Hello,

We equip workshops that build control cabinets. Their fitters still wire every mounting plate by hand, and there are too few of them. We want a portal robot that wires plates already fitted with ducts and devices. We would take twelve a year, at a build cost below 120,000 euros each, any tooling included.

Plates measure up to 2,100 x 1,200 mm, weigh up to 300 kg, and arrive lying flat on trolleys whose rollers are 930 mm above the floor. Devices are fitted by hand, so each may sit a few millimetres from its drawn place. Terminals face all four sides of the plate and have their screws on top.

The robot should cut single-core flexible wire of 0.5 to 2.5 mm², 2.1 to 4.1 mm over the insulation. It puts an 8 mm ferrule to DIN 46228-4 on both ends, inserts and screws down both ends, and lays the wire in the ducts. Insertion takes up to 50 N and the screws up to 2 N m. Whatever holds the wire should be rated for 0.5 kg. One wire a minute would pay.

At least twelve kinds of wire must be ready without an operator. Our spools are 190 mm across and 30 mm wide, with a 20.3 mm bore, and weigh 1.1 kg full. The fitter should change one without disturbing the others.

The workshops are heated and dry. There is 400 V three-phase at 16 A, of which you may use 4 kW, and dry air at 6 bar. The machine, with everything that it sweeps, must fit on 4 x 3 m under a 3.6 m ceiling. The operator's console may stand apart. Keep the whole under 2 tonnes, for the floors. We put up the fence and light curtain ourselves, but your controls must take their signal and stop the machine safely.

Regards

## Design

**What the plate and the wire ask**

1. *Load cases.* The table carries 300 kg, about 3,000 N. The gripper pushes with 50 N, and the screws need 2 N m. A minute per wire leaves time for moderate speeds: at 650 mm/s along the plate and 500 mm/s across, the full travels of 2,200 and 1,300 mm take about 3 s each. Stiffness and reach matter more than speed.

**Who moves: plate or portal**

2. *The portal travels and the plate lies still.* Under a fixed portal, a 2,100 mm plate would need at least 4,200 mm of floor, which breaks the 4 m limit, and 300 kg would have to start and stop for every wire.

3. *The portal is a closed ring.* Legs joined only at the top could rack against each other. Two ties of 100 x 100 x 5 tube therefore join their feet, passing between base and table with 12 mm below the table's rails. The price is a table that stands only on its corner posts. Each 100 x 100 x 4 rail spans 3,000 mm. With half the plate's weight at mid-span it sags 1,500 x 3,000³ / (48 x 210,000 x 2.36 million) = 1.7 mm. A laser scanner finds each device's real place, so the sag and the fitters' scatter are both measured.

4. *Rollers carry the plate.* Their tops are at 930 mm, level with the trolleys. At 210 mm pitch a full plate lies on ten, about 300 N each. An edge unit clamps the plate and draws it along. Rolling takes about 60 N and 0.4 m/s² another 120 N; the clamp's 270 N should transmit about 210 N if its pad grips with a friction coefficient of 0.78. Below 0.67 it slips, so the pad must be tried on real plates and the start slowed to suit.

**Reaching over without sagging**

5. *The head turns about an axis 290 mm in front of the beam's middle.* Its corners sweep a radius of about 401 mm, and the legs stand 480 mm behind its axis, so it can turn anywhere across the table.

6. *The beam is 80 x 180 x 6 tube.* Carriage, slide and head weigh about 72 kg, an estimate. They bend the beam 706 x 1,750³ / (48 x 210,000 x 12.0 million) = 0.03 mm. Its twist moves the wire by about 0.1 mm.

7. *The main axes against their needs:*
   - Portal: 2 x 2.39 N m x 10 x 0.9 / 0.0212 m = 2,000 N, through racks. About 350 kg braked at 6 m/s² takes 2,100 N; the peak is 6,000 N.
   - Carriage: 520 N for 72 kg. The 25 mm screw lead gives 500 mm/s at 1,200 rpm; a 5 mm lead would need 6,000 rpm from a long, slender screw.
   - Upright slide: 1,400 N against about 520 N of weight, with a brake because a ball screw runs back. That brake sits on the motor, so a torn or freed belt would let the slide drop: a second spring brake must act on the screw itself, which the weight turns with 520 x 0.005 / (2 x 3.14) = 0.41 N m, and close as soon as a sensor finds the screw out of step with the motor. Its place and its leads have to be worked out: with the slide at its top, 50 mm are free between the belt's guard and the highest motor on the head, and the chain behind the beam, 53 mm wide inside, already holds 44 mm of leads and hose.
   - Head rotation: 20 N m on a crossed roller ring. The insertion force points through the axis; even 50 N sideways at the screwdriver's 130 mm offset would take only 6.5 N m.
   - Gripper tilt: 50 N x 0.098 m = 4.9 N m, against 5.4 rated and 16 peak.
   - Fingers: 170 N each, so 50 N needs a friction coefficient of only 0.15.
   - Screwdriver: 2.5 N m.

**Sixteen wires, one head**

8. *The spools stay in a tower.* Sixteen full ones weigh 18 kg, a third more on a slide and head of about 53 kg. A selector picks a wire, and a hose leads it over two masts to the head. Nothing is wound back: a cutter parts the wire early, and the head uses up what is in the hose. The job list must plan for that length.

9. *The wire runs down the head's own axis,* through a 40 mm bore, so turning doesn't pull it sideways. Leads and air coil in a drum 420 mm wide. That suits 270° of turn, which covers four directions, and avoids slip rings and a rotary air joint.

10. *One closing of the blades cuts the wire and bares both ends.* Three pairs are stacked strip, cut, strip. The cutting edges start 7 mm from the wire's axis and the stripping edges 10 mm. The cut is therefore finished before the stripping blades reach their depth, which the motor sets for each wire size. Rollers and gripper then pull the two ends out of their sleeves.

11. *Ferrules are crimped by a toggle.* A 50 mm cylinder at 5.5 bar gives 1,080 N; the toggle should raise it to about 3.5 kN, still to be tested. Shuttles bring a ferrule to either end. Gripper, lift, tilt and wrist then carry that end to the terminal.

**Twelve machines and no tooling**

12. *The cost aim rules out patterns and moulds,* which twelve sets a year can't repay. It also rules out milling 3 m weldments: rail seats are cast in resin against a straight edge instead.

Making:
- Frames: S235 tube and plate, sawn or laser-cut, welded and painted. Thin walls take rivet nuts.
- Slides and head plates: 6061 aluminium, milled and drilled; lighter trusses are laser-cut 5052.
- Blades and dies: O1 gauge plate, laser-cut, hardened and ground.
- Crimp levers: C45, milled and hardened.
- Belt guards, scrap cup and suction mouth: PA12, printed.
- Bought: guides, screws, racks, motors, drives, bearings, cylinders, valves, ferrule feeder, scanner, wire printer, enclosures.

Cables: a chain along the base's right side, one behind the beam, one for the edge unit. Drives on slide and head keep the lines across the turning axis few.

Assembly:
1. Level the base, cast its beds, and fit rails, racks and blocks.
2. Lower the portal onto the blocks; set both pinions.
3. Thread the table lengthwise through the ring and screw it to the base.
4. Fit the carriage, its screw drive, then the upright slide with wire feed.
5. Screw on the head's deck and drum; offer up the tool plate, built on the bench.
6. Set tower, cabinet and console; lay leads and hoses; thread the wire.

For service, spools lift out singly, motors slide on slots to free their belts, and the blade bolts lift out beside the nozzle.

**Check against the brief**

- Plate size and 300 kg: met. There is 1,310 mm between side stop and far channel, and half the weight at mid-span stresses a table rail to 24 N/mm², against the steel's 235. The longest plates need a second setting by the edge unit.
- Trolley height: met, 930 mm.
- Terminals from all four sides: missed at the edges. With the screwdriver 130 mm off the axis, terminals within 125 mm of a full-width plate's left edge can't be entered from the left, nor those within 35 mm of its right edge from the right. The carriage's travel must grow by 125 mm to the left and 35 mm to the right, and beam, rails and screw with it. Tower and cabinet then move out 35 mm, and their leads with them. The screw, then about 1.84 m between its bearings, whips at about 1,200 rpm, the very speed that 500 mm/s asks for: a thicker screw, or a carriage slowed to about 400 mm/s, has to be worked out.
- Devices out of place: scanner fitted; to be tested.
- Wire range: met in the feed's bores, 4.5 mm at the narrowest. Stripping, both ferrules and duct laying: to be tested.
- 50 N: met by the drives; the tilt has 10 % in hand at its rating. Whether the force sensor behind the gripper bears the tilt's torque is to be tested. 0.5 kg: met, 0.5 N m at the tilt. Screws: met, 2.5 N m.
- One wire a minute: to be tested.
- Twelve kinds of wire: met, sixteen. Spool change: met, each 30 mm spool lifts singly out of open cradles at 38 mm pitch.
- Floor: met at work, about 3.55 x 2.55 m swept; missed with the cabinet doors open, which need 0.6 m more and so pass the 3 m. Lift-off panels must replace the hinged doors; with the longer carriage travel the machine then sweeps 2.55 + 0.16 = 2.71 m. Ceiling: met, 3.2 m.
- Mass: 1,600 kg by estimate, 1,900 kg with the heaviest plate, against 2,000 kg; to be weighed.
- Supply: 4 kW is 5.8 A at 400 V, within 16 A. Keeping to 4 kW isn't shown: the mains motors' 2,850 W and the two low-voltage supplies' 1,440 W make 4,290 W before losses, so what runs at once has to be worked out and limited; consumption to be tested. Air: met, 5.5 bar used.
- Safe stop: missed if the upright slide's belt tears or comes free, until the second brake holds its screw. Otherwise drives brake, then torque goes off and air is vented; fence and curtain signals have an input. Lift and screwdriver slide hang on screws of 8 mm lead without brakes: whether they stay up without torque has to be worked out, and brakes added if not. To be tested.
- Twelve a year: met by the processes. 120,000 euros: not costed; parts and hours must be priced before release. Welded tube, resin beds and the absence of tooling serve it.

Weak spots that stay open:
- The head passes the cabinet with little more than 10 mm. The cabinet must move out by as much as the carriage's bumpers yield, a figure still to be found, which adds to the 2.71 m swept.
- The portal's limit switches sit 30 mm before the end, but braking takes 35 mm, so at full speed it meets the buffers at about 0.25 m/s. The switches must move inward by 5 mm, plus the way run before braking begins.
- The long carriage screw's whip must be tested at its working speed, once screw or speed is chosen anew: at 1,200 rpm the longer one would whip.
- The console must stand outside the fence, clear of the head.

The model below still has the single brake, the short carriage travel, the hinged doors, the late limit switches and the cabinet too near the head. I won't release it for building until all five are changed.

design.py (build123d, millimetres) builds the pieces and their assembly, and ends with product, the parts list, where each made piece names the folder of its shop programs. Part 1 of 7:

FILE: design.py
"""Wiring centre: a portal robot that wires the mounting plates of control cabinets.

x runs across the table, y along it, z up. The machine's X axis (portal) runs along y, its Y axis (carriage) along x.
"""

import math
from collections import defaultdict, namedtuple
from functools import cache

from build123d import *


# ---------------------------------------------------------------- Materials and standard sizes
STEEL, SHEET_STEEL, SHAFT_STEEL, TOOL_STEEL = "mild steel S235", "steel DC01", "steel C45", "tool steel O1"
ALU, SHEET_ALU, PROFILE_ALU = "aluminium 6061-T6", "aluminium 5052-H32", "aluminium 6063-T6"
STAINLESS, TURNED_STAINLESS, ACETAL = "stainless steel 304", "stainless steel 303", "acetal (POM)"
DARK, PALE, RED, SHADE, BLACK_PAINT = "#46474a paint", "#dcdcd8 paint", "#7c2636 paint", "#a9a9a7 paint", "#1c1c1e paint"
BARE, BRIGHT, BLACKENED = "aluminium", "steel", "blackened steel"
BLACK, GREY, WHITE = "#18181a plastic", "#a8a7a2 plastic", "#eeeeec plastic"

THIN, LIGHT, MEDIUM, SHEET, STOUT, PLATE, THICK, HEAVY = 1.52, 1.9, 2.28, 3.04, 4.76, 6.35, 7.94, 9.53  # stock sheet and plate
PITCH = {3: 0.5, 4: 0.7, 5: 0.8, 6: 1, 8: 1.25, 10: 1.5, 12: 1.75, 16: 2}
CLEARANCE = {3: 3.4, 4: 4.5, 5: 5.5, 6: 6.6, 8: 9, 10: 11, 12: 13.5, 16: 17.5}
COARSE = {4: 4.8, 8: 10}  # ISO 273 coarse, for large panels on bought enclosures
COUNTERBORE = {3: 6.5, 4: 8, 5: 10, 6: 11, 8: 15, 10: 18}
CAP_HEAD = {3: (5.5, 2.5), 4: (7, 3), 5: (8.5, 4), 6: (10, 5), 8: (13, 6), 10: (16, 8)}  # ISO 4762: head, key
BUTTON_HEAD = {4: (7.6, 2.2, 2.5), 5: (9.5, 2.75, 3), 6: (10.5, 3.3, 4)}  # ISO 7380: head, height, key
RIVET_NUTS, RIVET_THREAD = {4: (6, 10), 5: (7, 12), 6: (9, 14), 8: (11, 18)}, 1.25  # hole and length as set; diameters of thread in the tail
KEYS = {10: (3, 1.2), 12: (4, 1.5), 14: (5, 2), 19: (6, 2.5), 20: (6, 2.5)}  # DIN 6885: width, and height over the shaft
FLAT_DEPTH, LEAD_IN, RUNNING, JOURNAL_GRIP = 0.5, 0.5, 0.05, 0.008
GUARD_WALL, GUARD_SINK, GUARD_POST = 2.5, 4, 6
TAKE_UP, DOWEL = (-2, 4), 4  # a motor slides so far toward and away from its belt; ISO 2338 m6 pins
HEAD_RUN_OUT = 8
BEARINGS = {"6003": (17, 22.8, 35, 10), "7003": (17, 22.8, 35, 10), "7001": (12, 17.1, 28, 8), "688": (8, 10.6, 16, 5)}  # bore, inner ring, outside, width
BEARING_LIP, BEARING_SHIM = 1.1, 0.5  # the flange of an F688; the shims behind a pair of angular bearings

Guide = namedtuple("Guide", "code width height pitch screw sink block_w block_l total holes g_per_mm block_g")
GUIDE_25 = Guide("HGL25", 23, 22, 60, 6, 9, 48, 84, 36, (35, 35), 3.21, 420)
GUIDE_20 = Guide("HGH20", 20, 17.5, 60, 5, 8.5, 44, 77.5, 30, (36, 32), 2.21, 300)
GUIDE_15 = Guide("HGH15", 15, 15, 60, 4, 5.3, 34, 61.4, 28, (26, 26), 1.45, 180)
SMALL_15 = Guide("MGN15H", 15, 10, 40, 3, 4.5, 32, 58.8, 16, (25, 25), 1.06, 92)
SMALL_12 = Guide("MGN12H", 12, 8, 25, 3, 4.5, 27, 45.4, 13, (20, 20), 0.65, 54)

Motor = namedtuple("Motor", "text flange length pilot holes screw shaft reach grams")
MOTORS = {  # holes: the side of the flange's screw square
    "Y motor": Motor("AC servo motor 230 V 750 W 2.39 N m with absolute multi-turn encoder", 80, 105, 70, 63.6, 5, 19, 35, 2800),
    "Z motor": Motor("AC servo motor 230 V 400 W 1.27 N m with spring brake and absolute multi-turn encoder", 60, 125, 50, 49.5, 4, 14, 30, 1900),
    "C motor": Motor("AC servo motor 230 V 200 W 0.64 N m with spring brake, absolute encoder and 10:1 planetary gearbox", 60, 195, 50, 49.5, 4, 14, 35, 2500),
    "Feed motor": Motor("servo motor 48 V 100 W 0.32 N m with encoder", 60, 115, 50, 49.5, 4, 8, 30, 900),
    "Tilt motor": Motor("servo motor 48 V 50 W 0.16 N m with absolute encoder", 40, 90, 30, 32.5, 3, 8, 25, 450),
    "Edge motor": Motor("servo motor 48 V 100 W 0.32 N m with absolute multi-turn encoder and 10:1 planetary gearbox", 40, 155, 30, 32.5, 3, 10, 38, 1000),
}
MOTOR_FLANGE, MOTOR_PILOT, MOTOR_CAP, SHAFT_INSIDE = 8, 3, 20, 30
STEPPER, STEPPER_L, STEPPER_HOLES, STEPPER_PILOT = 42, 60, 31, 22  # NEMA 17 face
LEAD_D, LEAD_NUT_D, LEAD_NUT_L, LEAD_FLANGE, LEAD_FLANGE_T, LEAD_FLATS, LEAD_HOLES = 8, 10.2, 12, 22, 4, 14, 16  # Tr8 flange nut
LEAD_AXIS, LEAD_MOUNT_T, BLADE_LEAD, FAST_LEAD = 30, 10, 2, 8

Pulley = namedtuple("Pulley", "teeth pitch width bore hub hub_l screw")
PULLEYS = {  # HTD; each motor stands on slots, and draws its belt taut
    "Y motor pulley": Pulley(30, 5, 16, 19, 38, 10, 5), "Y screw pulley": Pulley(30, 5, 16, 12, 28, 10, 5),
    "Z motor pulley": Pulley(24, 5, 16, 14, 32, 10, 5), "Z screw pulley": Pulley(24, 5, 16, 10, 26, 10, 5),
    "C motor pulley": Pulley(18, 5, 16, 14, 32, 10, 5), "C pulley": Pulley(90, 5, 20, 50, 0, 0, 0),
    "Feed motor pulley": Pulley(15, 3, 10, 8, 17, 8, 3), "Feed roller pulley": Pulley(75, 3, 10, 8, 20, 8, 4),
    "Tilt pulley": Pulley(24, 3, 10, 8, 17, 8, 3),
}
BallScrew = namedtuple("BallScrew", "d lead bearing seat tail nut_d nut_l flange flange_t pcd screw locknut locknut_l")
Y_SCREW = BallScrew(25, 25, "7003", 12, 42, 40, 70, 62, 12, 51, 6, 28, 12)
Z_SCREW = BallScrew(16, 5, "7001", 10, 39, 28, 42, 48, 10, 38, 5, 21, 9)
SCREW_COLLAR = 10

# ---------------------------------------------------------------- Base
TUBE = 100
BASE_W, BASE_L, BASE_TOP = 1450, 3200, 580
BASE_TUBE, BEARER_TUBE, TIE_TUBE, PLINTH_TUBE = (TUBE, TUBE, 6), (TUBE, TUBE, 4), (60, 40, 4), (80, 160, 4)  # walls
BEARER_Z, BEARER_END = 55, 2207
FLOOR_FRAME = BEARER_Z + TUBE
MID_BAY = 980
POST_X = (TUBE / 2, BASE_W - TUBE / 2)
POST_Y = (TUBE / 2, (BASE_L - MID_BAY) / 2, (BASE_L + MID_BAY) / 2, BASE_L - TUBE / 2)
TOWER_X, TOWER_Y = (1890, 2160), (350, 1310)
TIE_X = (30, 590, BASE_W - 30, *TOWER_X)
FOOT_X = (-TUBE / 2, POST_X[1], TOWER_X[1])
FOOT_D, FOOT_THREAD, FOOT_H, FOOT_BOSS_D, FOOT_BOSS_H, FOOT_NUT_H = 80, 16, 125, 50, 16, 8
X_PAD_W, X_PAD_T, X_RAIL_L, BED = 80, 10, 2990, 2  # the pads' height includes their bed of resin
X_RAIL_OFF, X_RACK_OFF = -18, 28  # from the middle of the pad, inward
X_RACK, X_RACK_L, X_RACK_PITCH = 24, 2500, 125  # module 2, helical
X_PINION_PD, X_PINION_D, X_PINION_X = 42.44, 37.4, 109.2  # 20 teeth, drawn at the root circle
X_TRAY, X_TRAY_Z = (130, 60, 4), 390
CHAIN_END, CHAIN_LIFT = (30, 8, 20), 13  # length, floor and height of a chain's end bracket; the cables' middle above its seat
X_BANDS, X_CHAIN_Y, X_LOOP_Y = (1461, 1567, 8), (1690, 1140), 2080  # sides and their width; fixed and moving end; bend
X_RANGE = (-420, 1780)

# ---------------------------------------------------------------- Table and edge unit
TABLE_TUBE, TABLE_TOP = (TUBE, TUBE, 4), 850
TABLE_FOOT_L, TABLE_FOOT_T = 140, 10
CHANNEL, CHANNEL_X = (120, 30, 4), (100, 1420)  # x of the webs' inner faces
ROLLER_D, ROLLER_Z, ROLLER_Y, ROLLERS, HOLE_PITCH, ROLLER_AXLE = 50, 905, 60, 15, 70, 14
ROLLER_PITCH, ROLLER_L = 3 * HOLE_PITCH, CHANNEL_X[1] - CHANNEL_X[0]
BUFFER_Z, BUFFER_POST_D, BUFFER_POST_L, BUFFER_D, BUFFER_L = 690, 40, 90, 50, 40
PAD_D, PAD_L, PAD_STUD = 16, 10, 4  # the small polyurethane buffers
BUMPER_D, BUMPER_L, BUMPER_STUD = 25, 20, 6  # those on the stop blocks
STOP_D, STOP_T, STOP_Z, STOP_Y = 20, 10, 942, (370, 1210, 1840)
EDGE_RAIL_X, EDGE_RAIL_L, EDGE_RACK, EDGE_RACK_X, EDGE_RACK_Y = 20, 3160, 15, 62.5, (280, 3180)
EDGE_Y, EDGE_L, EDGE_T, EDGE_X = 1640, 360, 12, (-5, 66)
EDGE_BLOCKS, EDGE_MOTOR, EDGE_PINION_PD = (50, 210), (43, 310), 26  # module 1
EDGE_WALL_L, EDGE_WALL_H, EDGE_WALL_T = 225, 87, 12
CLAMP_Y, CLAMP_POST, CLAMP_ARM_T = 130, (36, 60, 116), 24
CLAMP_X, CLAMP_BODY, CLAMP_ROD_OUT, CLAMP_STROKE, CLAMP_GAP, CLAMP_PAD_OFF = 116, (36, 83, 80), 16, 40, 15, 5
CLAMP_BORE, CLAMP_PAD = 25, (20, 30, 20)
END_STOP, END_STOP_X, END_STOP_Z, END_BUMPER_Z = (100, 205), (300, 800), 755, 940
EDGE_TRAY, EDGE_TRAY_Z, EDGE_TRAY_L = (70, 30, 3), 790, 2330
EDGE_BANDS, EDGE_CHAIN_Y, EDGE_LOOP_Y, CHAIN_ANGLE, CHAIN_ANGLE_L, CHAIN_ANGLE_UP = (-65, -26, 10), (1700, 1810), 850, (60, 40, 4), 40, 7
END_PLATE_X, END_PLATE_Z, END_PLATE_W = 40, (790, 935), 56
EDGE_RANGE = (PAD_L - EDGE_Y, BASE_L - PAD_L - EDGE_Y - EDGE_L)

# ---------------------------------------------------------------- Portal
PORTAL_W, PORTAL_Y = 1850, (650, 1190)
PORTAL_X = ((BASE_W - PORTAL_W) / 2, (BASE_W + PORTAL_W) / 2)
PORTAL_MID = sum(PORTAL_Y) / 2
PORTAL_TUBE, LEG_TUBE, BEAM_TUBE = (TUBE, TUBE, 5), (TUBE, 200, 5), (80, 180, 6)  # walls
LEG_X = (PORTAL_X[0] + TUBE / 2, PORTAL_X[1] - TUBE / 2)
LEG_FRONT = PORTAL_Y[1] - LEG_TUBE[1]
SHOE_W, SHOE_L, SHOE_T, X_BLOCK_SPAN = 165, 720, 10, 634
SHOE_Z = BASE_TOP + X_PAD_T + GUIDE_25.total + BED
SILL_Z = SHOE_Z + SHOE_T
X_GEAR_FLANGE, X_GEAR_HOLES, X_GEAR_PILOT, X_GEAR_BOX, X_GEAR_SHAFT, X_GEAR_AXIS = 108, 84, 60, 70, 20, 62
BEAM_Y, BEAM_Z, ARM_END = 800, 1615, 1282
BEAM_TOP, BEAM_FRONT, BEAM_BACK = BEAM_Z + BEAM_TUBE[1], BEAM_Y - BEAM_TUBE[0] / 2, BEAM_Y + BEAM_TUBE[0] / 2
FOOT_GUSSET = ((0, 0), (0, 252), (-60, 252), (-325, 38), (-325, 0))
GUSSET_H, GUSSET_POINT = 320, 72
Y_PAD_W, Y_PAD_T, Y_RAIL_L, Y_RAIL_SPAN = 25, 10, 1840, 128
Y_MID = BEAM_Z + BEAM_TUBE[1] / 2
Y_SCREW_Z, Y_PEDESTAL_X = 1902, (-106, 1612)  # x of the pedestals' outer faces
PEDESTAL_W, PEDESTAL_T, PEDESTAL_TOP, PEDESTAL_HOLES = 64, 30, 34, 44
PEDESTAL_FOOT_L, PEDESTAL_FOOT_T = 100, 15
Y_CENTRES, Y_MOTOR_ANGLE, Y_MOTOR_PLATE_T, Y_BELT_OUT = 187.5, -49, 12, 23
Y_STOP, Y_STOP_PAD_Z, Y_STOP_HOLES = (20, 48, 32), 17, 30
LIMIT_SWITCH, LIMIT_EARLY = (32, 20, 8), 30
Y_TRAY_X, Y_TRAY_L, Y_TRAY_Z = -90, 900, 1778
Y_TRAY = ((0, -40), (0, 0), (190, 0), (190, 25))
Y_BANDS, Y_CHAIN_X = (950, 1019, 16), 790
Y_RANGE = (-460, 840)

# ---------------------------------------------------------------- Carriage and Z slide; x and y from the C axis
C_X, C_Y = 565, 510
CARRIAGE_W, CARRIAGE_H, CARRIAGE_T, Y_BLOCK_X = 490, 200, 20, 175
CARRIAGE_FRONT = BEAM_FRONT - Y_PAD_T - GUIDE_20.total - CARRIAGE_T - C_Y
CARRIAGE_TOP = Y_MID + CARRIAGE_H / 2
SADDLE_W, SADDLE_L, SADDLE_T = 200, 220, 15
SADDLE_TOP = CARRIAGE_TOP + SADDLE_T
NUT_HOUSE_W, NUT_HOUSE_T, NUT_HOUSE_TOP = 70, 40, 35
MAST, MAST_L, CARRIAGE_MAST, MAST_ARM, MAST_FOOT = 40, 1000, (-45, 370), (500, 40, 8), (60, 120, 15)
CHAIN_ARM, CHAIN_ARM_AT, CHAIN_ARM_W = ((0, 0), (50, 0), (50, 145), (165, 145)), (15, 352), 70
Z_RAIL_X, Z_RAIL_L, Z_RAIL_MID, Z_BLOCK_SPAN = 110, 460, 1800, 120
Z_PLATE_W, Z_PLATE_T, Z_PLATE_Z = 280, 15, (1565, 2050)
Z_PLATE_FRONT = CARRIAGE_FRONT - GUIDE_20.total - Z_PLATE_T
Z_SCREW_AT, Z_CENTRES, Z_MOTOR_ANGLE, Z_SCREW_TOP, Z_BELT_Z = (-172, 155), 75, 240, 2040, 1679
Z_DRIVE_Z, Z_DRIVE_T, Z_DRIVE_STEP, Z_DRIVE_X = 1690, 25, 13, (-245, -146)
Z_CAP_D, Z_CAP_T, Z_CAP_HOLES = 46, 4, 26
Z_NUT_Z, Z_NUT_ARM_H, Z_NUT_ARM_W = 1962, 46, 52
Z_STOP, Z_STOP_LEG, Z_STOP_PADS, Z_STOP_HOLES = (70, 52, 12), (20, 42), 36, (44, 18)
Z_WASHER = (18, 2)
CAGE_W, CAGE_FRONT, CAGE_Z, CAGE_T, CAGE_TOP = 260, -160, 1590, 15, 1805
CHEEK_X, CHEEK_T, ROOF_W, ROOF_SHOULDER = 106, 12, 316, 40
SLIDE_BOX, HEAD_BOX, HEAD_BOX_SIZE = (-100, -70), (-240, -70), (120, 60, 50)
Z_RANGE = (-220, 30)

# ---------------------------------------------------------------- C axis and wire feed
RING_BORE, RING_MID, RING_D, RING_H, RING_PCD, RING_SCREWS = 80, 124, 165, 22, (97, 148), 10  # crossed roller ring RU124
FLOOR_TOP, RING_PILOT = CAGE_Z + CAGE_T, 2
RING_Z = FLOOR_TOP - RING_PILOT
C_FLANGE_D, C_FLANGE_T, C_BORE, C_SPIGOT, C_SPIGOT_H, C_HEAD_PCD = 112, 10, 40, 50, 4, 65
C_PULLEY_Z = RING_Z + RING_H + C_FLANGE_T
C_MOTOR_Y, C_SHELF_Z, C_SHELF_T, C_SHELF_BACK, C_DOG_R = -118.35, 1660, 12, -50, 62
C_RANGE = (-90, 180)  # it ends on two of the four sides from which terminals are entered
C_DOG_ANGLE = 90 - sum(C_RANGE) / 2
FEED_Z, FEED_Y, FEED_T, FEED_W, FEED_TOP = 1943, 25, 15, 280, 2040
FEED_MOTOR_X, FEED_ROLLER_D, FEED_ROLLER_W, FEED_ROLLER_UP, FEED_TYRE, FEED_BELT_Y = 104.8, 30, 16, 42, 3, 48
FEED_GAP = 1.5  # between the rollers at rest: wires of 2.1 to 4.1 enter, and run within 0.6 of the tubes' axis
LEVER_W, LEVER_T, LEVER_ARM, LEVER_TAIL, LEVER_GAP = 16, 14, 35, 71, 8
SPRING_ARM, SPRING_D, SPRING_WIRE, SPRING_L, SPRING_FREE, SPRING_POCKET = 63, 9, 1.2, 24, 29, 6
SPRING_SEAT = (16, 36)
WIRE_TUBE_D, WIRE_TUBE_WALL, WIRE_TUBE_MOUTH, INLET_TOP, GUIDE_BLOCK, GUIDE_SPACING = 8, 1.5, 7.4, 2290, (12, 24, 36), 71
UNION_D, UNION_L = 14, 17  # each half of the push-in union

# ---------------------------------------------------------------- Head
HEAD_X, HEAD_Y, HEAD_T = (-380, 310), 100, 12
TOOL_Z, DECK_Z = 1310, 1458
TOOL_TOP, DECK_TOP = TOOL_Z + HEAD_T, DECK_Z + HEAD_T
HEAD_H = DECK_TOP - TOOL_Z
TRUSS_L, TRUSS_DROP, CENTRE_X = 125, 22, (-50, 60)
DRUM_D, DRUM_Z, DRUM_H, DRUM_POST, DRUM_POST_D, DRUM_HOLE_X, DRUM_HOLE = 420, 1508, 38, 78, 14, -165, 50
NOZZLE_Z, NOZZLE_ARM, NOZZLE_D, NOZZLE_TIP, NOZZLE_TOP, NOZZLE_BORE = 1384, (26, 15), 10, 1374, 1414, 4.5
NOZZLE_ROOT, CABLE_WINDOW = (10, 50), (38, 68, 54, 92)
BLADE_RAIL_X, BLADE_RAIL_L, BLADE_SCREW_X, BLADE_Y, BLADE_STROKE = -38, 145, -76, 42, 10
BLADE_SLIDE_X, BLADE_SLIDE_W, BLADE_SLIDE_T, BLADE_BOSS, BLADE_MOTOR_Y = (-56, 7), 36, 12, (26, 12, 30), 72
BLADE_W, BLADE_T, BLADE_V, BLADE_BEVEL, BLADE_HOLES, CUT_OPEN, STRIP_OPEN = 12, 1.5, 5, 30, 16, 7, 10
BLADE_STOP, BLADE_SHIM_T, BLADE_SPACER_T = (26, 52, 20), 1.55, 7.8  # the shim is ground to suit the two measured stacks, so that the blades pass with 0.05
BLADE_BOLT, BLADE_BOLT_L, BLADE_BOLT_SEAT = 4, 24, 4.5  # fitted bolts, which centre the blades within 0.03
MOUTH_X, MOUTH_Y, MOUTH_H, MOUTH_Z = (8, 20), (-34, 7), 19, 1361
BLOW_X, BLOW_W, BLOW_FOOT, BLOW_INLET_Z, BLOW_JET = (-20, -8), 14, 40, 1373, 1.5
CRIMP_PIVOT, CRIMP_TAIL, CRIMP_LINK, CRIMP_PINS, CRIMP_OPEN, CRIMP_STROKE = (-32, 13), (-96, 25.5), 30, 9, 10, 25
PIVOT_BLOCK, PIVOT_D, LINK_PIN_D, LINK_W, END_PLAY = (22, 80, 15.5), 10, 8, 16, 0.1
DIE_SCREWS, DIE_W, DIE_APEX, DIE_V, DIE_SHOULDER = 12, 11, 0.6, 2.5, (8, 7.3)
CRIMP_CYLINDER, CRIMP_BORE, CRIMP_ROD, CRIMP_ROD_OUT, CROSSHEAD_W, CROSSHEAD_X = (76, 64, 70), 50, 20, 8, 32, (-24, -10, 8)
SHUTTLE, SHUTTLE_STROKE, SHUTTLE_CYLINDER, SHUTTLE_AXIS = (33, 8, 7.8), 25, (48, 22, 12), 4.5
LOWER_STROKE, POCKET = 15, (5.5, 2.8, 4.9, 60)  # for collar and sleeve of DIN 46228-4 ferrules; depth to the cone, and its angle
TONGS, TONGS_ARM, TONGS_WAIST, TONGS_ROOM = (24, 8, 4.9), 1.4, 2.2, (-7, 32, 12, 5)
FUNNEL_T, FUNNEL_BORE, FUNNEL_NOSE, EJECTOR = 8, 5.5, -21, (16, 50)
CUP_AT, CUP_D, CUP_H, CUP_WALL, CUP_EARS = (-100, -80), 72, 140, 2.5, 88
LIFT_WALL_X, LIFT_WALL_TOP, LIFT_T, LIFT_RAIL_X, LIFT_RAIL_L, LIFT_BLOCK_Z = (64, 313), 1476, 8, (125, 255), 150, 1360
LIFT_LEAD_X, LIFT_LUG, LIFT_STOP, LIFT_STOP_AT, LIFT_RANGE = 215, (56, 28, 10), (16, 24, 24), (170, 1340), (-15, 65)
TILT_X, TILT_Z, TILT_TOP, TILT_MOTOR_AT, TILT_BELT_OUT = 98, 1200, 1380, (286.7, 1190), 20
TILT_RANGE, WRIST_RANGE = (0, 90), (0, 180)
WAVE_FLANGE, WAVE_HOLES, WAVE_L, WAVE_OUT, WAVE_RATIO = 52, 41, 68, 30, 50  # strain wave unit size 14
GRIP_SENSOR, GRIP_BODY, GRIP_STROKE, GRIP_JAW, WRIST, WRIST_PIN = (32, 11), (42, 40, 22), 6, (14, 8, 6), (34, 28, 22), (16, 12)
SENSOR_PCD, WRIST_HOLES = 22, (10, 14)  # four screws on each face of the force sensor carry the tilt's torque
FINGER_W, HORN, HORN_T = 16, (6, 3.4), 3.8
GRIP_FACE, JAW_WEB = 36, 1  # from the wire to the gripper's body; half of the web between the jaws
DRIVER_X, DRIVER_WALL_Y, DRIVER_WALL_T, DRIVER_TOP, DRIVER_RAIL_L, DRIVER_BLOCK_Z = 130, 40, 10, 1500, 224, (1472, 1425)
DRIVER_TONGUE = (24, 50)  # the wall and its rail reach down through the tool plate
DRIVER_STROKE, DRIVER_LEAD_X, DRIVER_W, DRIVER_FOOT_Z, DRIVER_SHELF_T = 125, 270, 36, 1373, 8
DRIVER_D, DRIVER_L, DRIVER_PCD, SPINDLE_D, BIT_TIP = 32, 110, 26, 10, 1237
BIT_HEX, BIT_L, BIT_HEAD, BIT_NECK, BIT_SHANK, BIT_BLADE = 6.35, 50, 8, 4.7, 24.4, 4  # DIN 3126 E 6.3
MAGAZINE_R, MAGAZINE_Z, MAGAZINE_PLACES, MAGAZINE_PARK, MAGNET_ON, MAGNET_SEAT = 45, 1207, 6, 20, 8, 5.1
FEEDER_X, FEEDER_D, FEEDER_H = -315, 100, 110
VALVES, VALVES_AT, VALVES_FOOT = (120, 70, 55), (-170, 48), 6
BOARD, BOARD_AT, BOARD_HOLES, BOARD_LIFT, BOARD_COVER_H = (100, 60, 1.6), (-200, -52), (90, 50), 8, 32
BOARD_PLUGS = ((-29.25, 22), (-38, 1), (38, 1))  # supply, inputs, valves

# ---------------------------------------------------------------- Wire tower and cabinet
TOWER_TUBE, TOWER_TOP, TOWER_OVERHANG = (60, 60, 3), 2060, 1730
TOWER_FOOT = (60, 140, 10)
TOWER_LEVELS = (690, 1490, 1630)  # middle of the rails
TOWER_RUNGS = ((0, 690), (0, 1140), (0, 1630), (1, 690), (1, 1630))  # front or rear, height
SHELF_Z = TOWER_LEVELS[2] + TOWER_TUBE[1] / 2
CHANNELS, CHANNEL_PITCH, FIRST_CHANNEL, WIRE_X, CHOSEN = 16, 38, 410, 2080, 7
STORE_TUBE, RACK_T, RACK_SOCKET, RACK_L = (28, 1.5), 12, 6, 616
SPOOL_D, SPOOL_W, SPOOL_Z, SPOOL_AXLE, SPOOL_STUB = 190, 30, 520, 20, 10
SPOOL_PLATE_Z, SPOOL_BEAM, SPOOL_BEAM_Z, CRADLE_UP, BRAKE_PAD, BRAKE_ARM = 300, (40, 40, 3), 400, 12, (20, 20, 2), 60
INLET_HOLE = 20
SELECTOR_RAIL_X, SELECTOR_RAIL_L, SELECTOR_LEAD_X, SELECTOR_BLOCKS = 2020, 720, 1968, (25, 90)
SELECTOR_BASE_Y, SELECTOR_BASE, SELECTOR_WALL, SELECTOR_LUG_T = (-12, 130), (50, 12), (80, 296, 10), 10
SELECTOR_STOP_X, SELECTOR_MOTOR_Y, SELECTOR_END_Y = 1935, 1170, 470
HOLDER_D, HOLDER_H, PICKER_SLOT = 14, 35, 45
TOWER_MAST_Y = 505
TIES, TIE_BAND, TIE_MOUNT = {"Post tie": (24, 15.5), "Roof tie": (12, 36.5)}, (4.8, 1.2), (20, 20, 2)  # the room in each loop
POST_TIES, ROOF_TIES, BOX_GLANDS = (1882, 320, 125, 14), (450, 100, 8), (18, 30, 6)  # x, first z, pitch and count; first y, pitch and count; size, pitch and count
CABINET, CABINET_AT = (400, 1200, 2000), (2020, 2560)
CABINET_Z = FLOOR_FRAME + PLINTH_TUBE[1]
CABINET_SEAM, PANEL_SCREW, PANEL_SCREW_IN = (25, 3, 1), (14, 2), (60, 200)  # from the edge, width and depth; head; from the side and from the end
DOOR_VENT, DOOR_VENTS, DOOR_VENT_AT = (240, 8), (20, 8), 780  # slots before filter mats, low and high in each door; pitch and count
PANEL, PANEL_LIFT = (1100, 1800), 30
CABLE_ENTRY, GLAND_PLATE, GLAND_HOLE, GLAND_SLOT = (200, 1040), (240, 1080), 16, 6.5
DEVICES = {  # text, width, height, depth, grams, places on the panel
    "Servo drive": ("servo drive 230 V 750 W, 15 A peak, with safe stop 1, safe torque off, brake output and a built-in braking resistor of 40 W", 60, 170, 170, 1500, [(-400 + 90 * k, 600) for k in range(5)]),
    "Small drive": ("servo and stepper drive 48 V, 10 A peak, with safe stop 1 and safe torque off", 50, 150, 120, 700, [(170 + 60 * k, 600) for k in range(2)]),
    "Computer": ("industrial PC 24 V 60 W with motion controller, EtherCAT and Ethernet", 240, 160, 110, 2600, [(-310, 250)]),
    "Safety controller": ("two-channel safety controller 24 V 8 W with delayed outputs, manual reset and light curtain input", 90, 110, 120, 500, [(-60, 250)]),
    "Logic supply": ("power supply 400 V to 24 V 20 A, with fused outputs", 80, 125, 130, 1200, [(120, 250)]),
    "Motor supply": ("power supply 400 V to 48 V 20 A, with fused outputs", 110, 125, 130, 1600, [(280, 250)]),
    "Contactor": ("safety contactor 400 V 25 A, coil 24 V with diode", 45, 85, 100, 450, [(-400, -100), (-330, -100)]),
    "Mains breaker": ("mains filter with circuit breaker 400 V 16 A", 120, 190, 90, 1800, [(-150, -100)]),
    "Brake resistor": ("braking resistor 47 ohm 200 W, with thermal switch", 60, 170, 40, 600, [(-490, 600)]),
    "Terminal strip": ("terminal strip, 120 ways with earth terminals", 800, 60, 50, 2000, [(0, -600)]),
}
DEVICE_EAR = (14, 4)
LUG_W, LUG_L, LUG_T = 12, 24, 2  # earth lugs

# ---------------------------------------------------------------- Console
CONSOLE_AT, STAND_TURN, HOUSING_TURN = (1803, -381), -78, -70
ARCH_X, ARCH_W, ARCH_L, ARCH_TOP, TOE_Y, TOE_Z, TOE_H = 258, 60, 780, 125, 360, 25, 23
STAND_TUBE, STAND_Z, CABLE_HOLE = (160, 60, 4), 40, 25
COLUMN, COLUMN_TOP, COLUMN_CAP_H = (270, 140), 975, 36
NECK_TUBE, NECK_TOP, COUPLING_D, COUPLING_H = (50, 50, 3), 1180, 120, 36
HOUSING, HOUSING_Z, HOUSING_FRONT, RIM, RIM_W, RIM_DEPTH = (600, 165, 680), 1196, -97, (646, 708), 38, 50
HOUSING_SEAM = (285, 1.5, 0.8)  # where the corner pieces meet the upright profiles: from the middle, width and depth
FRONT_PLATE, SCREEN_UP, BEZEL, SCREEN, SCREEN_BACK = (566, 628), 106, (424, 322), (318, 238), (380, 280, 55)
BUTTON_UP, BUTTON_PITCH, BUTTON_HOLE = -118, 108, 22.5  # IEC 60947-5-1 mounting hole

# ---------------------------------------------------------------- The plate that is being wired
WORK, WORK_AT = (900, 1900, 20), (560, 1120)
WORK_TOP = ROLLER_Z + ROLLER_D / 2 + WORK[2]
DUCT_W, DUCT_H, DUCT_L, DUCT_SLOT_PITCH = 60, 80, 860, 20
DUCT_Y, SIDE_DUCT_L = (230, 660, 1180, 1610, 2040), 370
ROW_Y, ROW_L = (445, 820, 1030, 1395, 1825), 730
WORK_T, WORK_RIVET, RIVET_SPANS = 3, 4.8, {"Cross duct": 700, "Side duct": 250, "Terminal row": 600, "Contactor row": 600}


# ================================================================ Placing pieces and screws
FACING = {
    "+z": Location(), "-z": Rot(180, 0, 0), "-y": Location(Plane.XZ), "+x": Location(Plane.YZ),
    "+y": Location(Plane(origin=(0, 0, 0), x_dir=(-1, 0, 0), z_dir=(0, 1, 0))),
    "-x": Location(Plane(origin=(0, 0, 0), x_dir=(0, -1, 0), z_dir=(-1, 0, 0))),
}
SIDES = (-1, 1)
Copy = namedtuple("Copy", "name body place")
Screw = namedtuple("Screw", "name held into through d length sink seat nut")
Dowel = namedtuple("Dowel", "pin length held into")
PIECES, COPIES, SCREWS = {}, defaultdict(list), []
SHAPES, TAPPED, LANDS, SET_IN = {}, defaultdict(list), {}, {}
SLOTS, HEAD_SLOTS, DOWELS = defaultdict(list), {}, []


def at(x=0, y=0, z=0, facing="+z", turn=0):
    """A place whose z axis points the way of facing. On an upright face its y axis points up."""
    return Pos(x, y, z) * FACING[facing] * Rot(0, 0, turn)


def add_copies(name, body, places):
    for k, place in enumerate(places):
        COPIES[name].append(Copy(f"{name}-{len(COPIES[name]) + 1}", body if isinstance(body, str) else body[k], place))


def made(name, material, finish, body, *places, **more):
    PIECES[name] = {"folder": name.lower().replace(" ", "_"), "material": material, "finish": finish, **more}
    add_copies(name, body, places)


def bought(name, text, finish, grams, body, *places, **more):
    PIECES[name] = {"bought": text, "finish": finish, "grams": round(grams, 1), **more}
    add_copies(name, body, places)


def standard(name, code, body, *places):
    PIECES[name] = {"bought": code}
    add_copies(name, body, places)


def places_of(name):
    return [copy.place for copy in COPIES[name]]


def names_of(*pieces):
    return [copy.name for piece in pieces for copy in COPIES[piece]]


def thread(d, start, end, male=True, pitch=None):
    return {"male": male, "d": d, "pitch": pitch or PITCH[d], "from": [0, 0, start], "to": [0, 0, end]}


def screwed(held, into, size, points, top, sink=0, face=Location(), through=(), kind="Screw", under=False, only=None, nuts=0):
    """Screws of size (d, length) that hold each copy of held, or only some. They enter at points on the plane z = top of face, from above or from under it.
    nuts: in a wall thinner than d they take rivet nuts, so far under their heads. All screws are set with thread locker."""
    d, length = size
    piece = f"{kind} M{d}x{length}"
    code = {"Screw": "ISO4762", "Button screw": "ISO7380", "Set screw": "ISO4026"}[kind]
    for copy in COPIES[held] if only is None else [COPIES[held][k] for k in only]:
        for x, y in points:
            seat = face * at(x, y, top, "-z" if under else "+z") * Pos(0, 0, -sink)
            standard(piece, f"{code} M{d}x{length}", copy.body, copy.place * seat)
            nut = rivet_nut(d, copy.body, copy.place * seat * Pos(0, 0, -nuts)) if nuts else None
            SCREWS.append(Screw(COPIES[piece][-1].name, copy, (into,) if isinstance(into, str) else into, through, d, length, sink, seat, nut))


def rivet_nut(d, body, place):
    name, (hole, length) = f"Rivet nut M{d}", RIVET_NUTS[d]
    bought(name, f"blind rivet nut M{d}, knurled, flush head", "zinc steel", 0.003 * hole * hole * length, body, place, threads=[thread(d, RIVET_THREAD * d - length, -length, False)])
    return COPIES[name][-1].name


def set_screw(hub, size, radius, face):
    """A set screw in hub whose tip lies at radius from the shaft's axis, along the z axis of face."""
    screwed(hub, (), size, [(0, 0)], radius + size[1], face=face, kind="Set screw")


def dowelled(held, into, length, points, top, face=Location()):
    """Dowels that pass the first copy of held, flush with its face z = top, and are pressed into the piece behind it. Their holes are reamed through both pieces, screwed together."""
    copy = COPIES[held][0]
    for x, y in points:
        seat = face * at(x, y, top)
        standard(f"Dowel {DOWEL}x{length}", f"ISO2338 {DOWEL}x{length}", copy.body, copy.place * seat * Pos(0, 0, -length))
        DOWELS.append(Dowel(COPIES[f"Dowel {DOWEL}x{length}"][-1], length, held, into))


def grid(dx, dy, x=0, y=0):
    return [(x + i * dx / 2, y + j * dy / 2) for i in SIDES for j in SIDES]


def row(pitch, count, x=0, y=0):
    return [(x + (k - (count - 1) / 2) * pitch, y) for k in range(count)]


def column(pitch, count, x=0, y=0):
    return [(x, y + (k - (count - 1) / 2) * pitch) for k in range(count)]


def ring(pcd, count, start=0):
    return [polar(pcd / 2, start + 360 * k / count) for k in range(count)]


def polar(radius, angle):
    return radius * math.cos(math.radians(angle)), radius * math.sin(math.radians(angle))


# ================================================================ Features that many pieces share
def span(x0, x1, y0, y1, radius=0, mode=Mode.ADD):
    """A rectangle between limits, in the open sketch."""
    with Locations(((x0 + x1) / 2, (y0 + y1) / 2)):
        if radius:
            RectangleRounded(abs(x1 - x0), abs(y1 - y0), radius, mode=mode)
        else:
            Rectangle(abs(x1 - x0), abs(y1 - y0), mode=mode)


def outline(points, radius=0, mode=Mode.ADD):
    """A polygon with rounded corners, in the open sketch."""
    face = Face(Wire.make_polygon(points))
    add(face.fillet_2d(radius, face.vertices()) if radius else face, mode=mode)


def block(x0, x1, y0, y1, z0, z1, mode=Mode.ADD):
    with Locations(((x0 + x1) / 2, (y0 + y1) / 2, (z0 + z1) / 2)):
        Box(abs(x1 - x0), abs(y1 - y0), abs(z1 - z0), mode=mode)


def barrel(d, z0, z1, *places, mode=Mode.ADD):
    with Locations(*[place * Pos(0, 0, (z0 + z1) / 2) for place in places or [Location()]]):
        Cylinder(d / 2, abs(z1 - z0), mode=mode)


def turned(profile):
    """The solid of a profile of (radius, z) about the z axis."""
    return Solid.revolve(Face(Wire.make_polygon([(r, 0, z) for r, z in profile])), 360, Axis.Z)


def bore(d, depth, *places, lead_in=0):
    """A bore with a flat floor, down from each place."""
    mouth = [(d / 2 + lead_in, 0), (d / 2, -lead_in)] if lead_in else [(d / 2, 0)]
    with Locations(*places):
        add(turned([(0, 0), *mouth, (d / 2, -depth), (0, -depth)]), mode=Mode.SUBTRACT)


def drill_point(d):
    return d / 2 / math.tan(math.radians(59))


def tap_cutter(d, depth, blind):
    core = round(d - PITCH[d], 1)
    floor = depth + 2 * PITCH[d]
    end = [(core / 2, -depth), (core / 2, -floor), (0, -floor - drill_point(core))] if blind else [(0, -depth)]
    return turned([(0, 1), (d / 2, 1), (d / 2, -depth), *end])


def tapped(name, d, depth, *places, blind=True):
    """Tapped holes, down from each place."""
    for place in places:
        add(place * tap_cutter(d, depth if blind else depth + 1, blind), mode=Mode.SUBTRACT)
        TAPPED[name].append((d, place, depth))


def metal_along(part, place, d, reach):
    """Where the metal round a screw begins and ends, measured down from its seat."""
    ray = Axis((place * Pos(d / 2 + 0.3, 0, 0)).position, -place.z_axis.direction)
    hits = sorted({round((point - ray.position).dot(ray.direction), 3) for point, normal in part.find_intersection_points(ray)})
    hits = [depth for depth in hits if depth > 0.01]
    return hits[:2] if len(hits) > 1 and hits[0] < reach else None


def screw_holes(name, part):
    """The hole series of a piece: clearance holes and counterbores for the screws that pass it, threads for those that end in it."""
    cutters, threads, box = {}, {}, part.bounding_box()
    for screw in SCREWS:
        d, r = screw.d, CLEARANCE[screw.d] / 2
        own = screw.held.name.rpartition("-")[0] == name
        if any(screw is slotted for slotted, way in SLOTS[name]):
            continue
        if own and screw.into:
            head = [(0, screw.sink), (COUNTERBORE[d] / 2, screw.sink), (COUNTERBORE[d] / 2, 0), (r, 0)] if screw.sink else [(0, 0), (r, 0)]
            cutters[spot(screw.seat)] = screw.seat * turned([*head, (r, -screw.length), (0, -screw.length)])
        elif own:
            LANDS[screw.name] = screw.held.name
            if spot(screw.seat) not in cutters:
                cutters[spot(screw.seat)] = screw.seat * turned([(0, 10), (d / 2, 10), (d / 2, -screw.length - d / 2), (0, -screw.length - d / 2)])
                TAPPED[name].append((d, screw.seat, screw.length))
        elif name in screw.into or name in screw.through:
            for copy in COPIES[name]:
                seat = copy.place.inverse() * screw.held.place * screw.seat
                tip = (seat * Pos(0, 0, -screw.length)).position
                if any(max(a, b) < low - 0.1 or min(a, b) > high + 0.1 for a, b, low, high in zip(seat.position, tip, box.min, box.max)):
                    continue
                if name in screw.through:
                    cutters[spot(seat)] = seat * turned([(0, 0), (r, 0), (r, -screw.length), (0, -screw.length)])
                elif screw.nut:
                    if metal := metal_along(part, seat, RIVET_NUTS[d][0], screw.length):
                        LANDS[screw.name], SET_IN[screw.nut], r_nut = screw.nut, copy.name, RIVET_NUTS[d][0] / 2
                        cutters[spot(seat)] = seat * turned([(0, 0), (r_nut, 0), (r_nut, -metal[1] - 0.5), (0, -metal[1] - 0.5)])
                elif metal := metal_along(part, seat, d, screw.length):
                    LANDS[screw.name] = copy.name
                    mouth, depth = seat * Pos(0, 0, -metal[0]), screw.length + 2 * PITCH[d] - metal[0]
                    blind = metal[1] - metal[0] > depth + 2 * PITCH[d] + 0.3 * d + 1
                    depth = depth if blind else metal[1] - metal[0]
                    if spot(mouth) not in threads or depth > threads[spot(mouth)][2] + 0.01:  # copies share a hole: the deepest counts
                        cutters[spot(mouth)] = mouth * tap_cutter(d, depth if blind else depth + 0.5, blind)
                        threads[spot(mouth)] = d, mouth, depth
    TAPPED[name] += threads.values()
    for pin, length, held, into in DOWELS:
        if name in (held, into):
            seat, r = COPIES[name][0].place.inverse() * pin.place, DOWEL / 2
            cutters[spot(seat)] = seat * turned([(0, length), (r, length), (r, -2), (0, -2 - drill_point(DOWEL))])
    for screw, way in SLOTS[name]:
        seat = COPIES[name][0].place.inverse() * screw.held.place * screw.seat
        cutters[spot(seat)] = slot(seat, way, screw)
    if cutters:
        add(list(cutters.values()), mode=Mode.SUBTRACT)


def stadium(place, way, width, z0, z1, ends=TAKE_UP):
    """The room that a round of that width sweeps while a motor slides along way."""
    (near, far), half = ends, width / 2
    rim = Wire([Edge.make_line((near, -half), (far, -half)), Edge.make_three_point_arc((far, -half), (far + half, 0), (far, half)),
                Edge.make_line((far, half), (near, half)), Edge.make_three_point_arc((near, half), (near - half, 0), (near, -half))])
    plane = Plane(place.position, way, place.z_axis.direction).offset(z0)
    return Solid.extrude(plane.location * Face(rim), plane.z_dir * (z1 - z0))


def slot(seat, way, screw):
    shank = stadium(seat, way, CLEARANCE[screw.d], -screw.length, 0)
    return shank.fuse(stadium(seat, way, COUNTERBORE[screw.d], 0, screw.sink, HEAD_SLOTS.get(screw.name, TAKE_UP))) if screw.sink else shank


def spot(place):
    return tuple(round(v, 2) + 0.0 for v in place.position)


def hollow_section(name, section, length, mitres=()):
    """Rectangular tube along z. mitres: the planes that cut its ends, each facing the metal that stays."""
    width, height, wall = section
    spare = max(width, height) if mitres else 0
    with BuildPart() as tube:
        with BuildSketch(Plane.XY.offset(-spare)):
            RectangleRounded(width, height, 2 * wall)
            RectangleRounded(width - 2 * wall, height - 2 * wall, wall, mode=Mode.SUBTRACT)
        extrude(amount=length + 2 * spare)
        for plane in mitres:
            split(bisect_by=plane)
        screw_holes(name, tube.part)
    return tube.part


def flat(name, length, width, thickness, radius=0):
    """A plain rectangle of bar or sheet on z = 0, with its screw holes."""
    with BuildPart() as piece:
        with BuildSketch():
            span(-length / 2, length / 2, -width / 2, width / 2, radius)
        extrude(amount=thickness)
        screw_holes(name, piece.part)
    return piece.part


def round_tube(d, wall, length):
    with BuildPart() as tube:
        with BuildSketch():
            Circle(d / 2)
            Circle(d / 2 - wall, mode=Mode.SUBTRACT)
        extrude(amount=length)
    return tube.part


def angle_section(name, section, length):
    width, height, wall = section
    with BuildPart() as angle:
        with BuildSketch():
            span(0, width, 0, wall)
            span(0, wall, 0, height)
        extrude(amount=length)
        screw_holes(name, angle.part)
    return angle.part


def folded(name, middle_line, thickness, length):
    """Sheet that is bent along z through the corners of its middle line, with an inside radius of one thickness."""
    with BuildPart() as piece:
        with BuildSketch():
            with BuildLine():
                path = FilletPolyline(*middle_line, radius=1.5 * thickness, mode=Mode.PRIVATE)
                sides = [path.wire().offset_2d(thickness / 2, side=side, closed=False) for side in (Side.LEFT, Side.RIGHT)]
                add([edge for side in sides for edge in side.edges()])
                for end in (middle_line[0], middle_line[-1]):
                    Line(*[min((side @ 0, side @ 1), key=lambda point: (point - Vector(end)).length) for side in sides])
            make_face()
        extrude(amount=length, dir=(0, 0, 1))
        screw_holes(name, piece.part)
    return piece.part


# ================================================================ Bought units, drawn by their outside
RAILS, BLOCKS, BELTS, GUARDS, BOXES, GROMMETS, LEAD_SCREWS, SHOULDERS, RINGS = ({} for _ in range(9))
MOTOR_SEATS, BEDS, CHAIN_ENDS = defaultdict(list), {}, {}


def rail(name, guide, length, body, into, screw_l, *places, every=1, spare=0, through=()):
    RAILS[name] = guide, length
    bought(name, f"profile guide rail {guide.code} x {length}", BRIGHT, guide.g_per_mm * length, body, *places)
    pitch = guide.pitch * every
    screwed(name, into, (guide.screw, screw_l), row(pitch, int((length - 20 - 2 * spare) // pitch) + 1), guide.height, guide.sink, through=through)


def guide_blocks(name, guide, body, *places):
    BLOCKS[name] = guide
    bought(name, f"linear ball guide block {guide.code} with wipers", "#6f7276 paint", guide.block_g, body, *places)


def rail_section(guide, play):
    half, waist, height = guide.width / 2 + play, guide.width * 0.38 + play, guide.height
    right = [(half, 0), (half, 0.35 * height - play), (waist, 0.48 * height - play), (waist, 0.62 * height - play), (half, 0.75 * height - play), (half, height + play)]
    return right + [(-x, y) for x, y in reversed(right)]


def make_rail(name):
    guide, length = RAILS[name]
    with BuildPart() as piece:
        with BuildSketch(Plane.YZ):
            outline(rail_section(guide, 0))
        extrude(amount=length / 2, both=True)
        screw_holes(name, piece.part)
    return piece.part


def make_guide_block(name):
    guide = BLOCKS[name]
    with BuildPart() as piece:
        with BuildSketch(Plane.YZ):
            span(-guide.block_w / 2, guide.block_w / 2, 0.25 * guide.height, guide.total)
            outline(rail_section(guide, RUNNING), mode=Mode.SUBTRACT)
        extrude(amount=guide.block_l / 2, both=True)
        screw_holes(name, piece.part)
    return piece.part


def rod_grams(d, length):
    return 0.00785 * math.pi / 4 * d * d * length


def motor(name, body, shaft_body, *places, finish=BLACK, cap=WHITE):
    """A servo motor: case, encoder cap and shaft. Its flange lies on z = 0 and its shaft points to +z."""
    size = MOTORS[name]
    shaft = rod_grams(size.shaft, SHAFT_INSIDE + size.reach)
    bought(f"{name} case", size.text, finish, 0.95 * size.grams - shaft, body, *places)
    bought(f"{name} encoder", size.text, cap, 0.05 * size.grams, body, *places)
    bought(f"{name} shaft", size.text, BRIGHT, shaft, shaft_body, *places)


def on_slots(name, plate, thickness, sink, screw_l, *driven, run_out=0):
    """Screws that pass slots in plate into the flange of each copy of a motor. The slots point away from the place of the pulley that it drives.
    run_out: the slots for the heads before and behind the pilot go on so far into its hole, and leave no fin."""
    size, home = MOTORS[name], COPIES[plate][0].place.inverse()
    for case, wheel in zip(COPIES[f"{name} case"], driven):
        flange, off = home * case.place, (case.place.inverse() * wheel).position
        way = (flange * Pos(-off.X, -off.Y, 0)).position - flange.position
        screwed(plate, f"{name} case", (size.screw, screw_l), grid(size.holes, size.holes), thickness, sink, face=flange)
        SLOTS[plate] += [(screw, way.normalized()) for screw in SCREWS[-4:]]
        first, *_, last = sorted(SCREWS[-4:], key=lambda screw: screw.seat.position.dot(way))
        HEAD_SLOTS[first.name], HEAD_SLOTS[last.name] = (TAKE_UP[0], TAKE_UP[1] + run_out), (TAKE_UP[0] - run_out, TAKE_UP[1])
        MOTOR_SEATS[plate].append((flange, way.normalized(), size.pilot + 0.2, thickness))


def motor_seats(plate):
    """The long holes in which the motors' pilots slide."""
    for flange, way, width, thickness in MOTOR_SEATS[plate]:
        add(stadium(flange, way, width, 0, thickness), mode=Mode.SUBTRACT)


def drive_radius(d):
    """Where a set screw bears: on the key, or on the flat of a small shaft."""
    return d / 2 + (KEYS[d][1] if d in KEYS else -FLAT_DEPTH)


def key_or_flat(d, z0, z1):
    if d in KEYS:
        block(-KEYS[d][0] / 2, KEYS[d][0] / 2, 0, drive_radius(d), z0, z1)
    else:
        block(-d / 2, d / 2, drive_radius(d), d, z0, z1, mode=Mode.SUBTRACT)


def keyed_bore(d, z0, z1):
    barrel(d, z0, z1, mode=Mode.SUBTRACT)
    if d in KEYS:
        block(-KEYS[d][0] / 2, KEYS[d][0] / 2, 0, drive_radius(d) + 0.2, z0, z1, mode=Mode.SUBTRACT)


def make_motor_case(name):
    size = MOTORS[name]
    half, relief = size.flange / 2, size.holes / 2 - CAP_HEAD[size.screw][0] / 2 - 0.5
    with BuildPart() as case:
        with BuildSketch():
            RectangleRounded(size.flange, size.flange, 3)
        extrude(amount=-MOTOR_FLANGE)
        with BuildSketch(Plane.XY.offset(-MOTOR_FLANGE)):
            span(-half, half, -relief, relief)
            span(-relief, relief, -half, half)
        extrude(amount=MOTOR_FLANGE - size.length)
        barrel(size.pilot, 0, MOTOR_PILOT)
        block(-9, 9, half, half + 2, 4 - size.length, 30 - size.length)  # socket for power, brake and encoder
        barrel(size.shaft + 2 * RUNNING, -SHAFT_INSIDE, MOTOR_PILOT, mode=Mode.SUBTRACT)
        screw_holes(f"{name} case", case.part)
    return case.part


def make_motor_encoder(name):
    size = MOTORS[name]
    with BuildPart() as cap:
        barrel(size.flange - 2, -size.length - MOTOR_CAP, -size.length)
        fillet(cap.edges().sort_by(Axis.Z)[0], 4)
    return cap.part


def make_motor_shaft(name):
    size = MOTORS[name]
    with BuildPart() as shaft:
        barrel(size.shaft, -SHAFT_INSIDE, size.reach)
        key_or_flat(size.shaft, MOTOR_PILOT + 1, size.reach)
    return shaft.part


def pitch_d(name):
    return PULLEYS[name].teeth * PULLEYS[name].pitch / math.pi


def pulley(name, body, *places, radius=None):
    """A timing pulley with the middle of its teeth on z = 0 and its hub toward +z."""
    size = PULLEYS[name]
    grams = 0.0027 * math.pi / 4 * ((pitch_d(name) ** 2 - size.bore**2) * size.width + size.hub**2 * size.hub_l)
    bought(name, f"timing pulley HTD {size.pitch}M, {size.teeth} teeth, bore {size.bore}", BARE, grams, body, *places)
    if size.hub:
        set_screw(name, (size.screw, 4 if size.screw < 4 else 6), radius or drive_radius(size.bore), at(z=size.width / 2 + 1 + size.hub_l / 2, facing="+y"))

def make_pulley(name):
    size, d = PULLEYS[name], pitch_d(name)
    half = size.width / 2
    with BuildPart() as wheel:
        barrel(d, -half, half)
        if size.hub:
            barrel(d + size.pitch + 1, -half - 1, -half)
            barrel(d + size.pitch + 1, half, half + 1)
            barrel(size.hub, half + 1, half + 1 + size.hub_l)
        if name == "Feed roller pulley":
            barrel(BEARINGS["688"][1] - 0.1, FEED_Y + FEED_T + BEARING_LIP - FEED_BELT_Y, -half - 1)  # bears on the inner ring
        if name == "C pulley":
            bore(8, 13, at(*polar(C_DOG_R, C_DOG_ANGLE), half))
        keyed_bore(size.bore, -2 * size.width, 2 * size.width)
        screw_holes(name, wheel.part)
    return wheel.part


def belt(name, body, first, second):
    """A timing belt on two pulleys, each given as (piece, number of its copy)."""
    start, end = (COPIES[piece][k].place for piece, k in (first, second))
    size, reach = PULLEYS[first[0]], end.position - start.position
    small, large = pitch_d(first[0]), pitch_d(second[0])
    length = 2 * reach.length + math.pi * (small + large) / 2 + (large - small) ** 2 / (4 * reach.length)
    BELTS[name] = small / 2, large / 2, reach.length, size.width - 1, size.pitch / 2
    text = f"timing belt HTD {round(length / size.pitch) * size.pitch}-{size.pitch}M-{size.width - 1}"
    bought(name, text, "black rubber", length * size.width * 0.004, body, Location(Plane(start.position, reach.normalized(), start.z_axis.direction)), material="rubber")


def round_two_wheels(small, large, reach):
    """What a band round two circles encloses, in the open sketch."""
    lean = math.degrees(math.acos((small - large) / reach))
    (x0, y0), (x1, y1) = polar(small, lean), polar(large, lean)
    add(Face(Wire([
        Edge.make_three_point_arc((x0, y0), (-small, 0), (x0, -y0)), Edge.make_line((x0, -y0), (reach + x1, -y1)),
        Edge.make_three_point_arc((reach + x1, -y1), (reach + large, 0), (reach + x1, y1)), Edge.make_line((reach + x1, y1), (x0, y0)),
    ])))


def make_belt(name):
    small, large, reach, width, thickness = BELTS[name]
    with BuildPart() as loop:
        for more, mode in ((thickness, Mode.ADD), (0, Mode.SUBTRACT)):
            with BuildSketch():
                round_two_wheels(small + more, large + more, reach)
            extrude(amount=width / 2, both=True, mode=mode)
    return loop.part


def belt_guard(name, body, into, radii, height, screw_l, points, *ends):
    """A printed hood over a belt. ends: for each copy the place of its first pulley on the face that carries it, and that of the second."""
    reach = [(first.inverse() * second).position for first, second in ends]
    GUARDS[name] = radii, math.hypot(reach[0].X, reach[0].Y), height, points
    made(name, "PA12", BLACK, body, *[first * Rot(0, 0, math.degrees(math.atan2(way.Y, way.X))) for (first, second), way in zip(ends, reach)])
    screwed(name, into, (4, screw_l), points, height, GUARD_SINK)


def hood(name):
    (small, large), reach, height, points = GUARDS[name]
    xs, ys = zip(*points)
    with BuildPart() as guard:
        with BuildSketch():
            round_two_wheels(small, large, reach)
        extrude(amount=height)
        chamfer(guard.edges().group_by(Axis.Z)[-1], 1)
        with BuildSketch():
            round_two_wheels(small - GUARD_WALL, large - GUARD_WALL, reach)
            span(min(xs) - GUARD_POST, max(xs) + GUARD_POST, min(ys) - GUARD_POST, max(ys) + GUARD_POST, 5, mode=Mode.SUBTRACT)  # post between the belt's two runs
        extrude(amount=height - GUARD_WALL, mode=Mode.SUBTRACT)
        screw_holes(name, guard.part)
    return guard.part


def bearings(name, code, body, shaft_body, *places):
    RINGS[name] = code
    hole, inner, outer, width = BEARINGS[code]
    for ring_, carrier, share in (("outer", body, 0.7), ("inner", shaft_body, 0.3)):
        if code.startswith("7"):  # face to face: the cap presses the outer rings together, and that takes all play out
            text = f"angular contact ball bearing {code} AC, {hole} x {outer} x {width}, sealed, matched for preload"
            bought(f"{name} {ring_}", text, BRIGHT, share * 0.55 * (rod_grams(outer, width) - rod_grams(hole, width)), carrier, *places)
        else:
            standard(f"{name} {ring_}", f"BEARING {code}", carrier, *places)


def bearing_shims(name, code, body, place):
    RINGS[name], outer = code, BEARINGS[code][2]
    bought(name, f"shim rings {outer - 7} x {outer}, picked to clamp the outer rings by 0.03", BRIGHT, 1, body, place)


def make_bearing_shim(name):
    return round_tube(BEARINGS[RINGS[name]][2] - 0.2, 3.4, BEARING_SHIM)


def make_outer_ring(name):
    hole, inner, outer, width = BEARINGS[RINGS[name]]
    return round_tube(outer, (outer - inner) / 2 - 0.3, width)


def make_inner_ring(name):
    hole, inner, outer, width = BEARINGS[RINGS[name]]
    return round_tube(inner, (inner - hole) / 2, width)


def ball_screw_shaft(name, size, length, end_journal):
    """z = 0 is the outer face of the fixed bearings; the pulley's end points to +z. The ball track isn't drawn."""
    journal, inner, outer, width = BEARINGS[size.bearing]
    with BuildPart() as shaft:
        barrel(size.seat, 0, size.tail)
        key_or_flat(size.seat, size.locknut_l + 1, size.tail)
        barrel(journal, -length, size.locknut_l)
        barrel(min(size.d, inner - 0.8), end_journal - length, -2 * width)
        barrel(size.d, end_journal + SCREW_COLLAR * bool(end_journal) - length, -2 * width - SCREW_COLLAR)
        screw_holes(name, shaft.part)
    return shaft.part


def ball_nut(name, size):
    with BuildPart() as nut:
        barrel(size.flange, 0, size.flange_t)
        barrel(size.nut_d - 2 * RUNNING, size.flange_t - size.nut_l, 0)
        barrel(size.d + 2 * RUNNING, -size.nut_l, size.nut_l, mode=Mode.SUBTRACT)
        screw_holes(name, nut.part)
    return nut.part


def locknut(size):
    journal, inner, outer, width = BEARINGS[size.bearing]
    with BuildPart() as nut:
        barrel(inner - 0.5, 0, 1)
        barrel(size.locknut, 1, size.locknut_l)
        with PolarLocations(size.locknut / 2, 4):
            block(-2, 2, -2, 2, 1, size.locknut_l, mode=Mode.SUBTRACT)
        barrel(journal, 0, size.locknut_l, mode=Mode.SUBTRACT)
    return nut.part
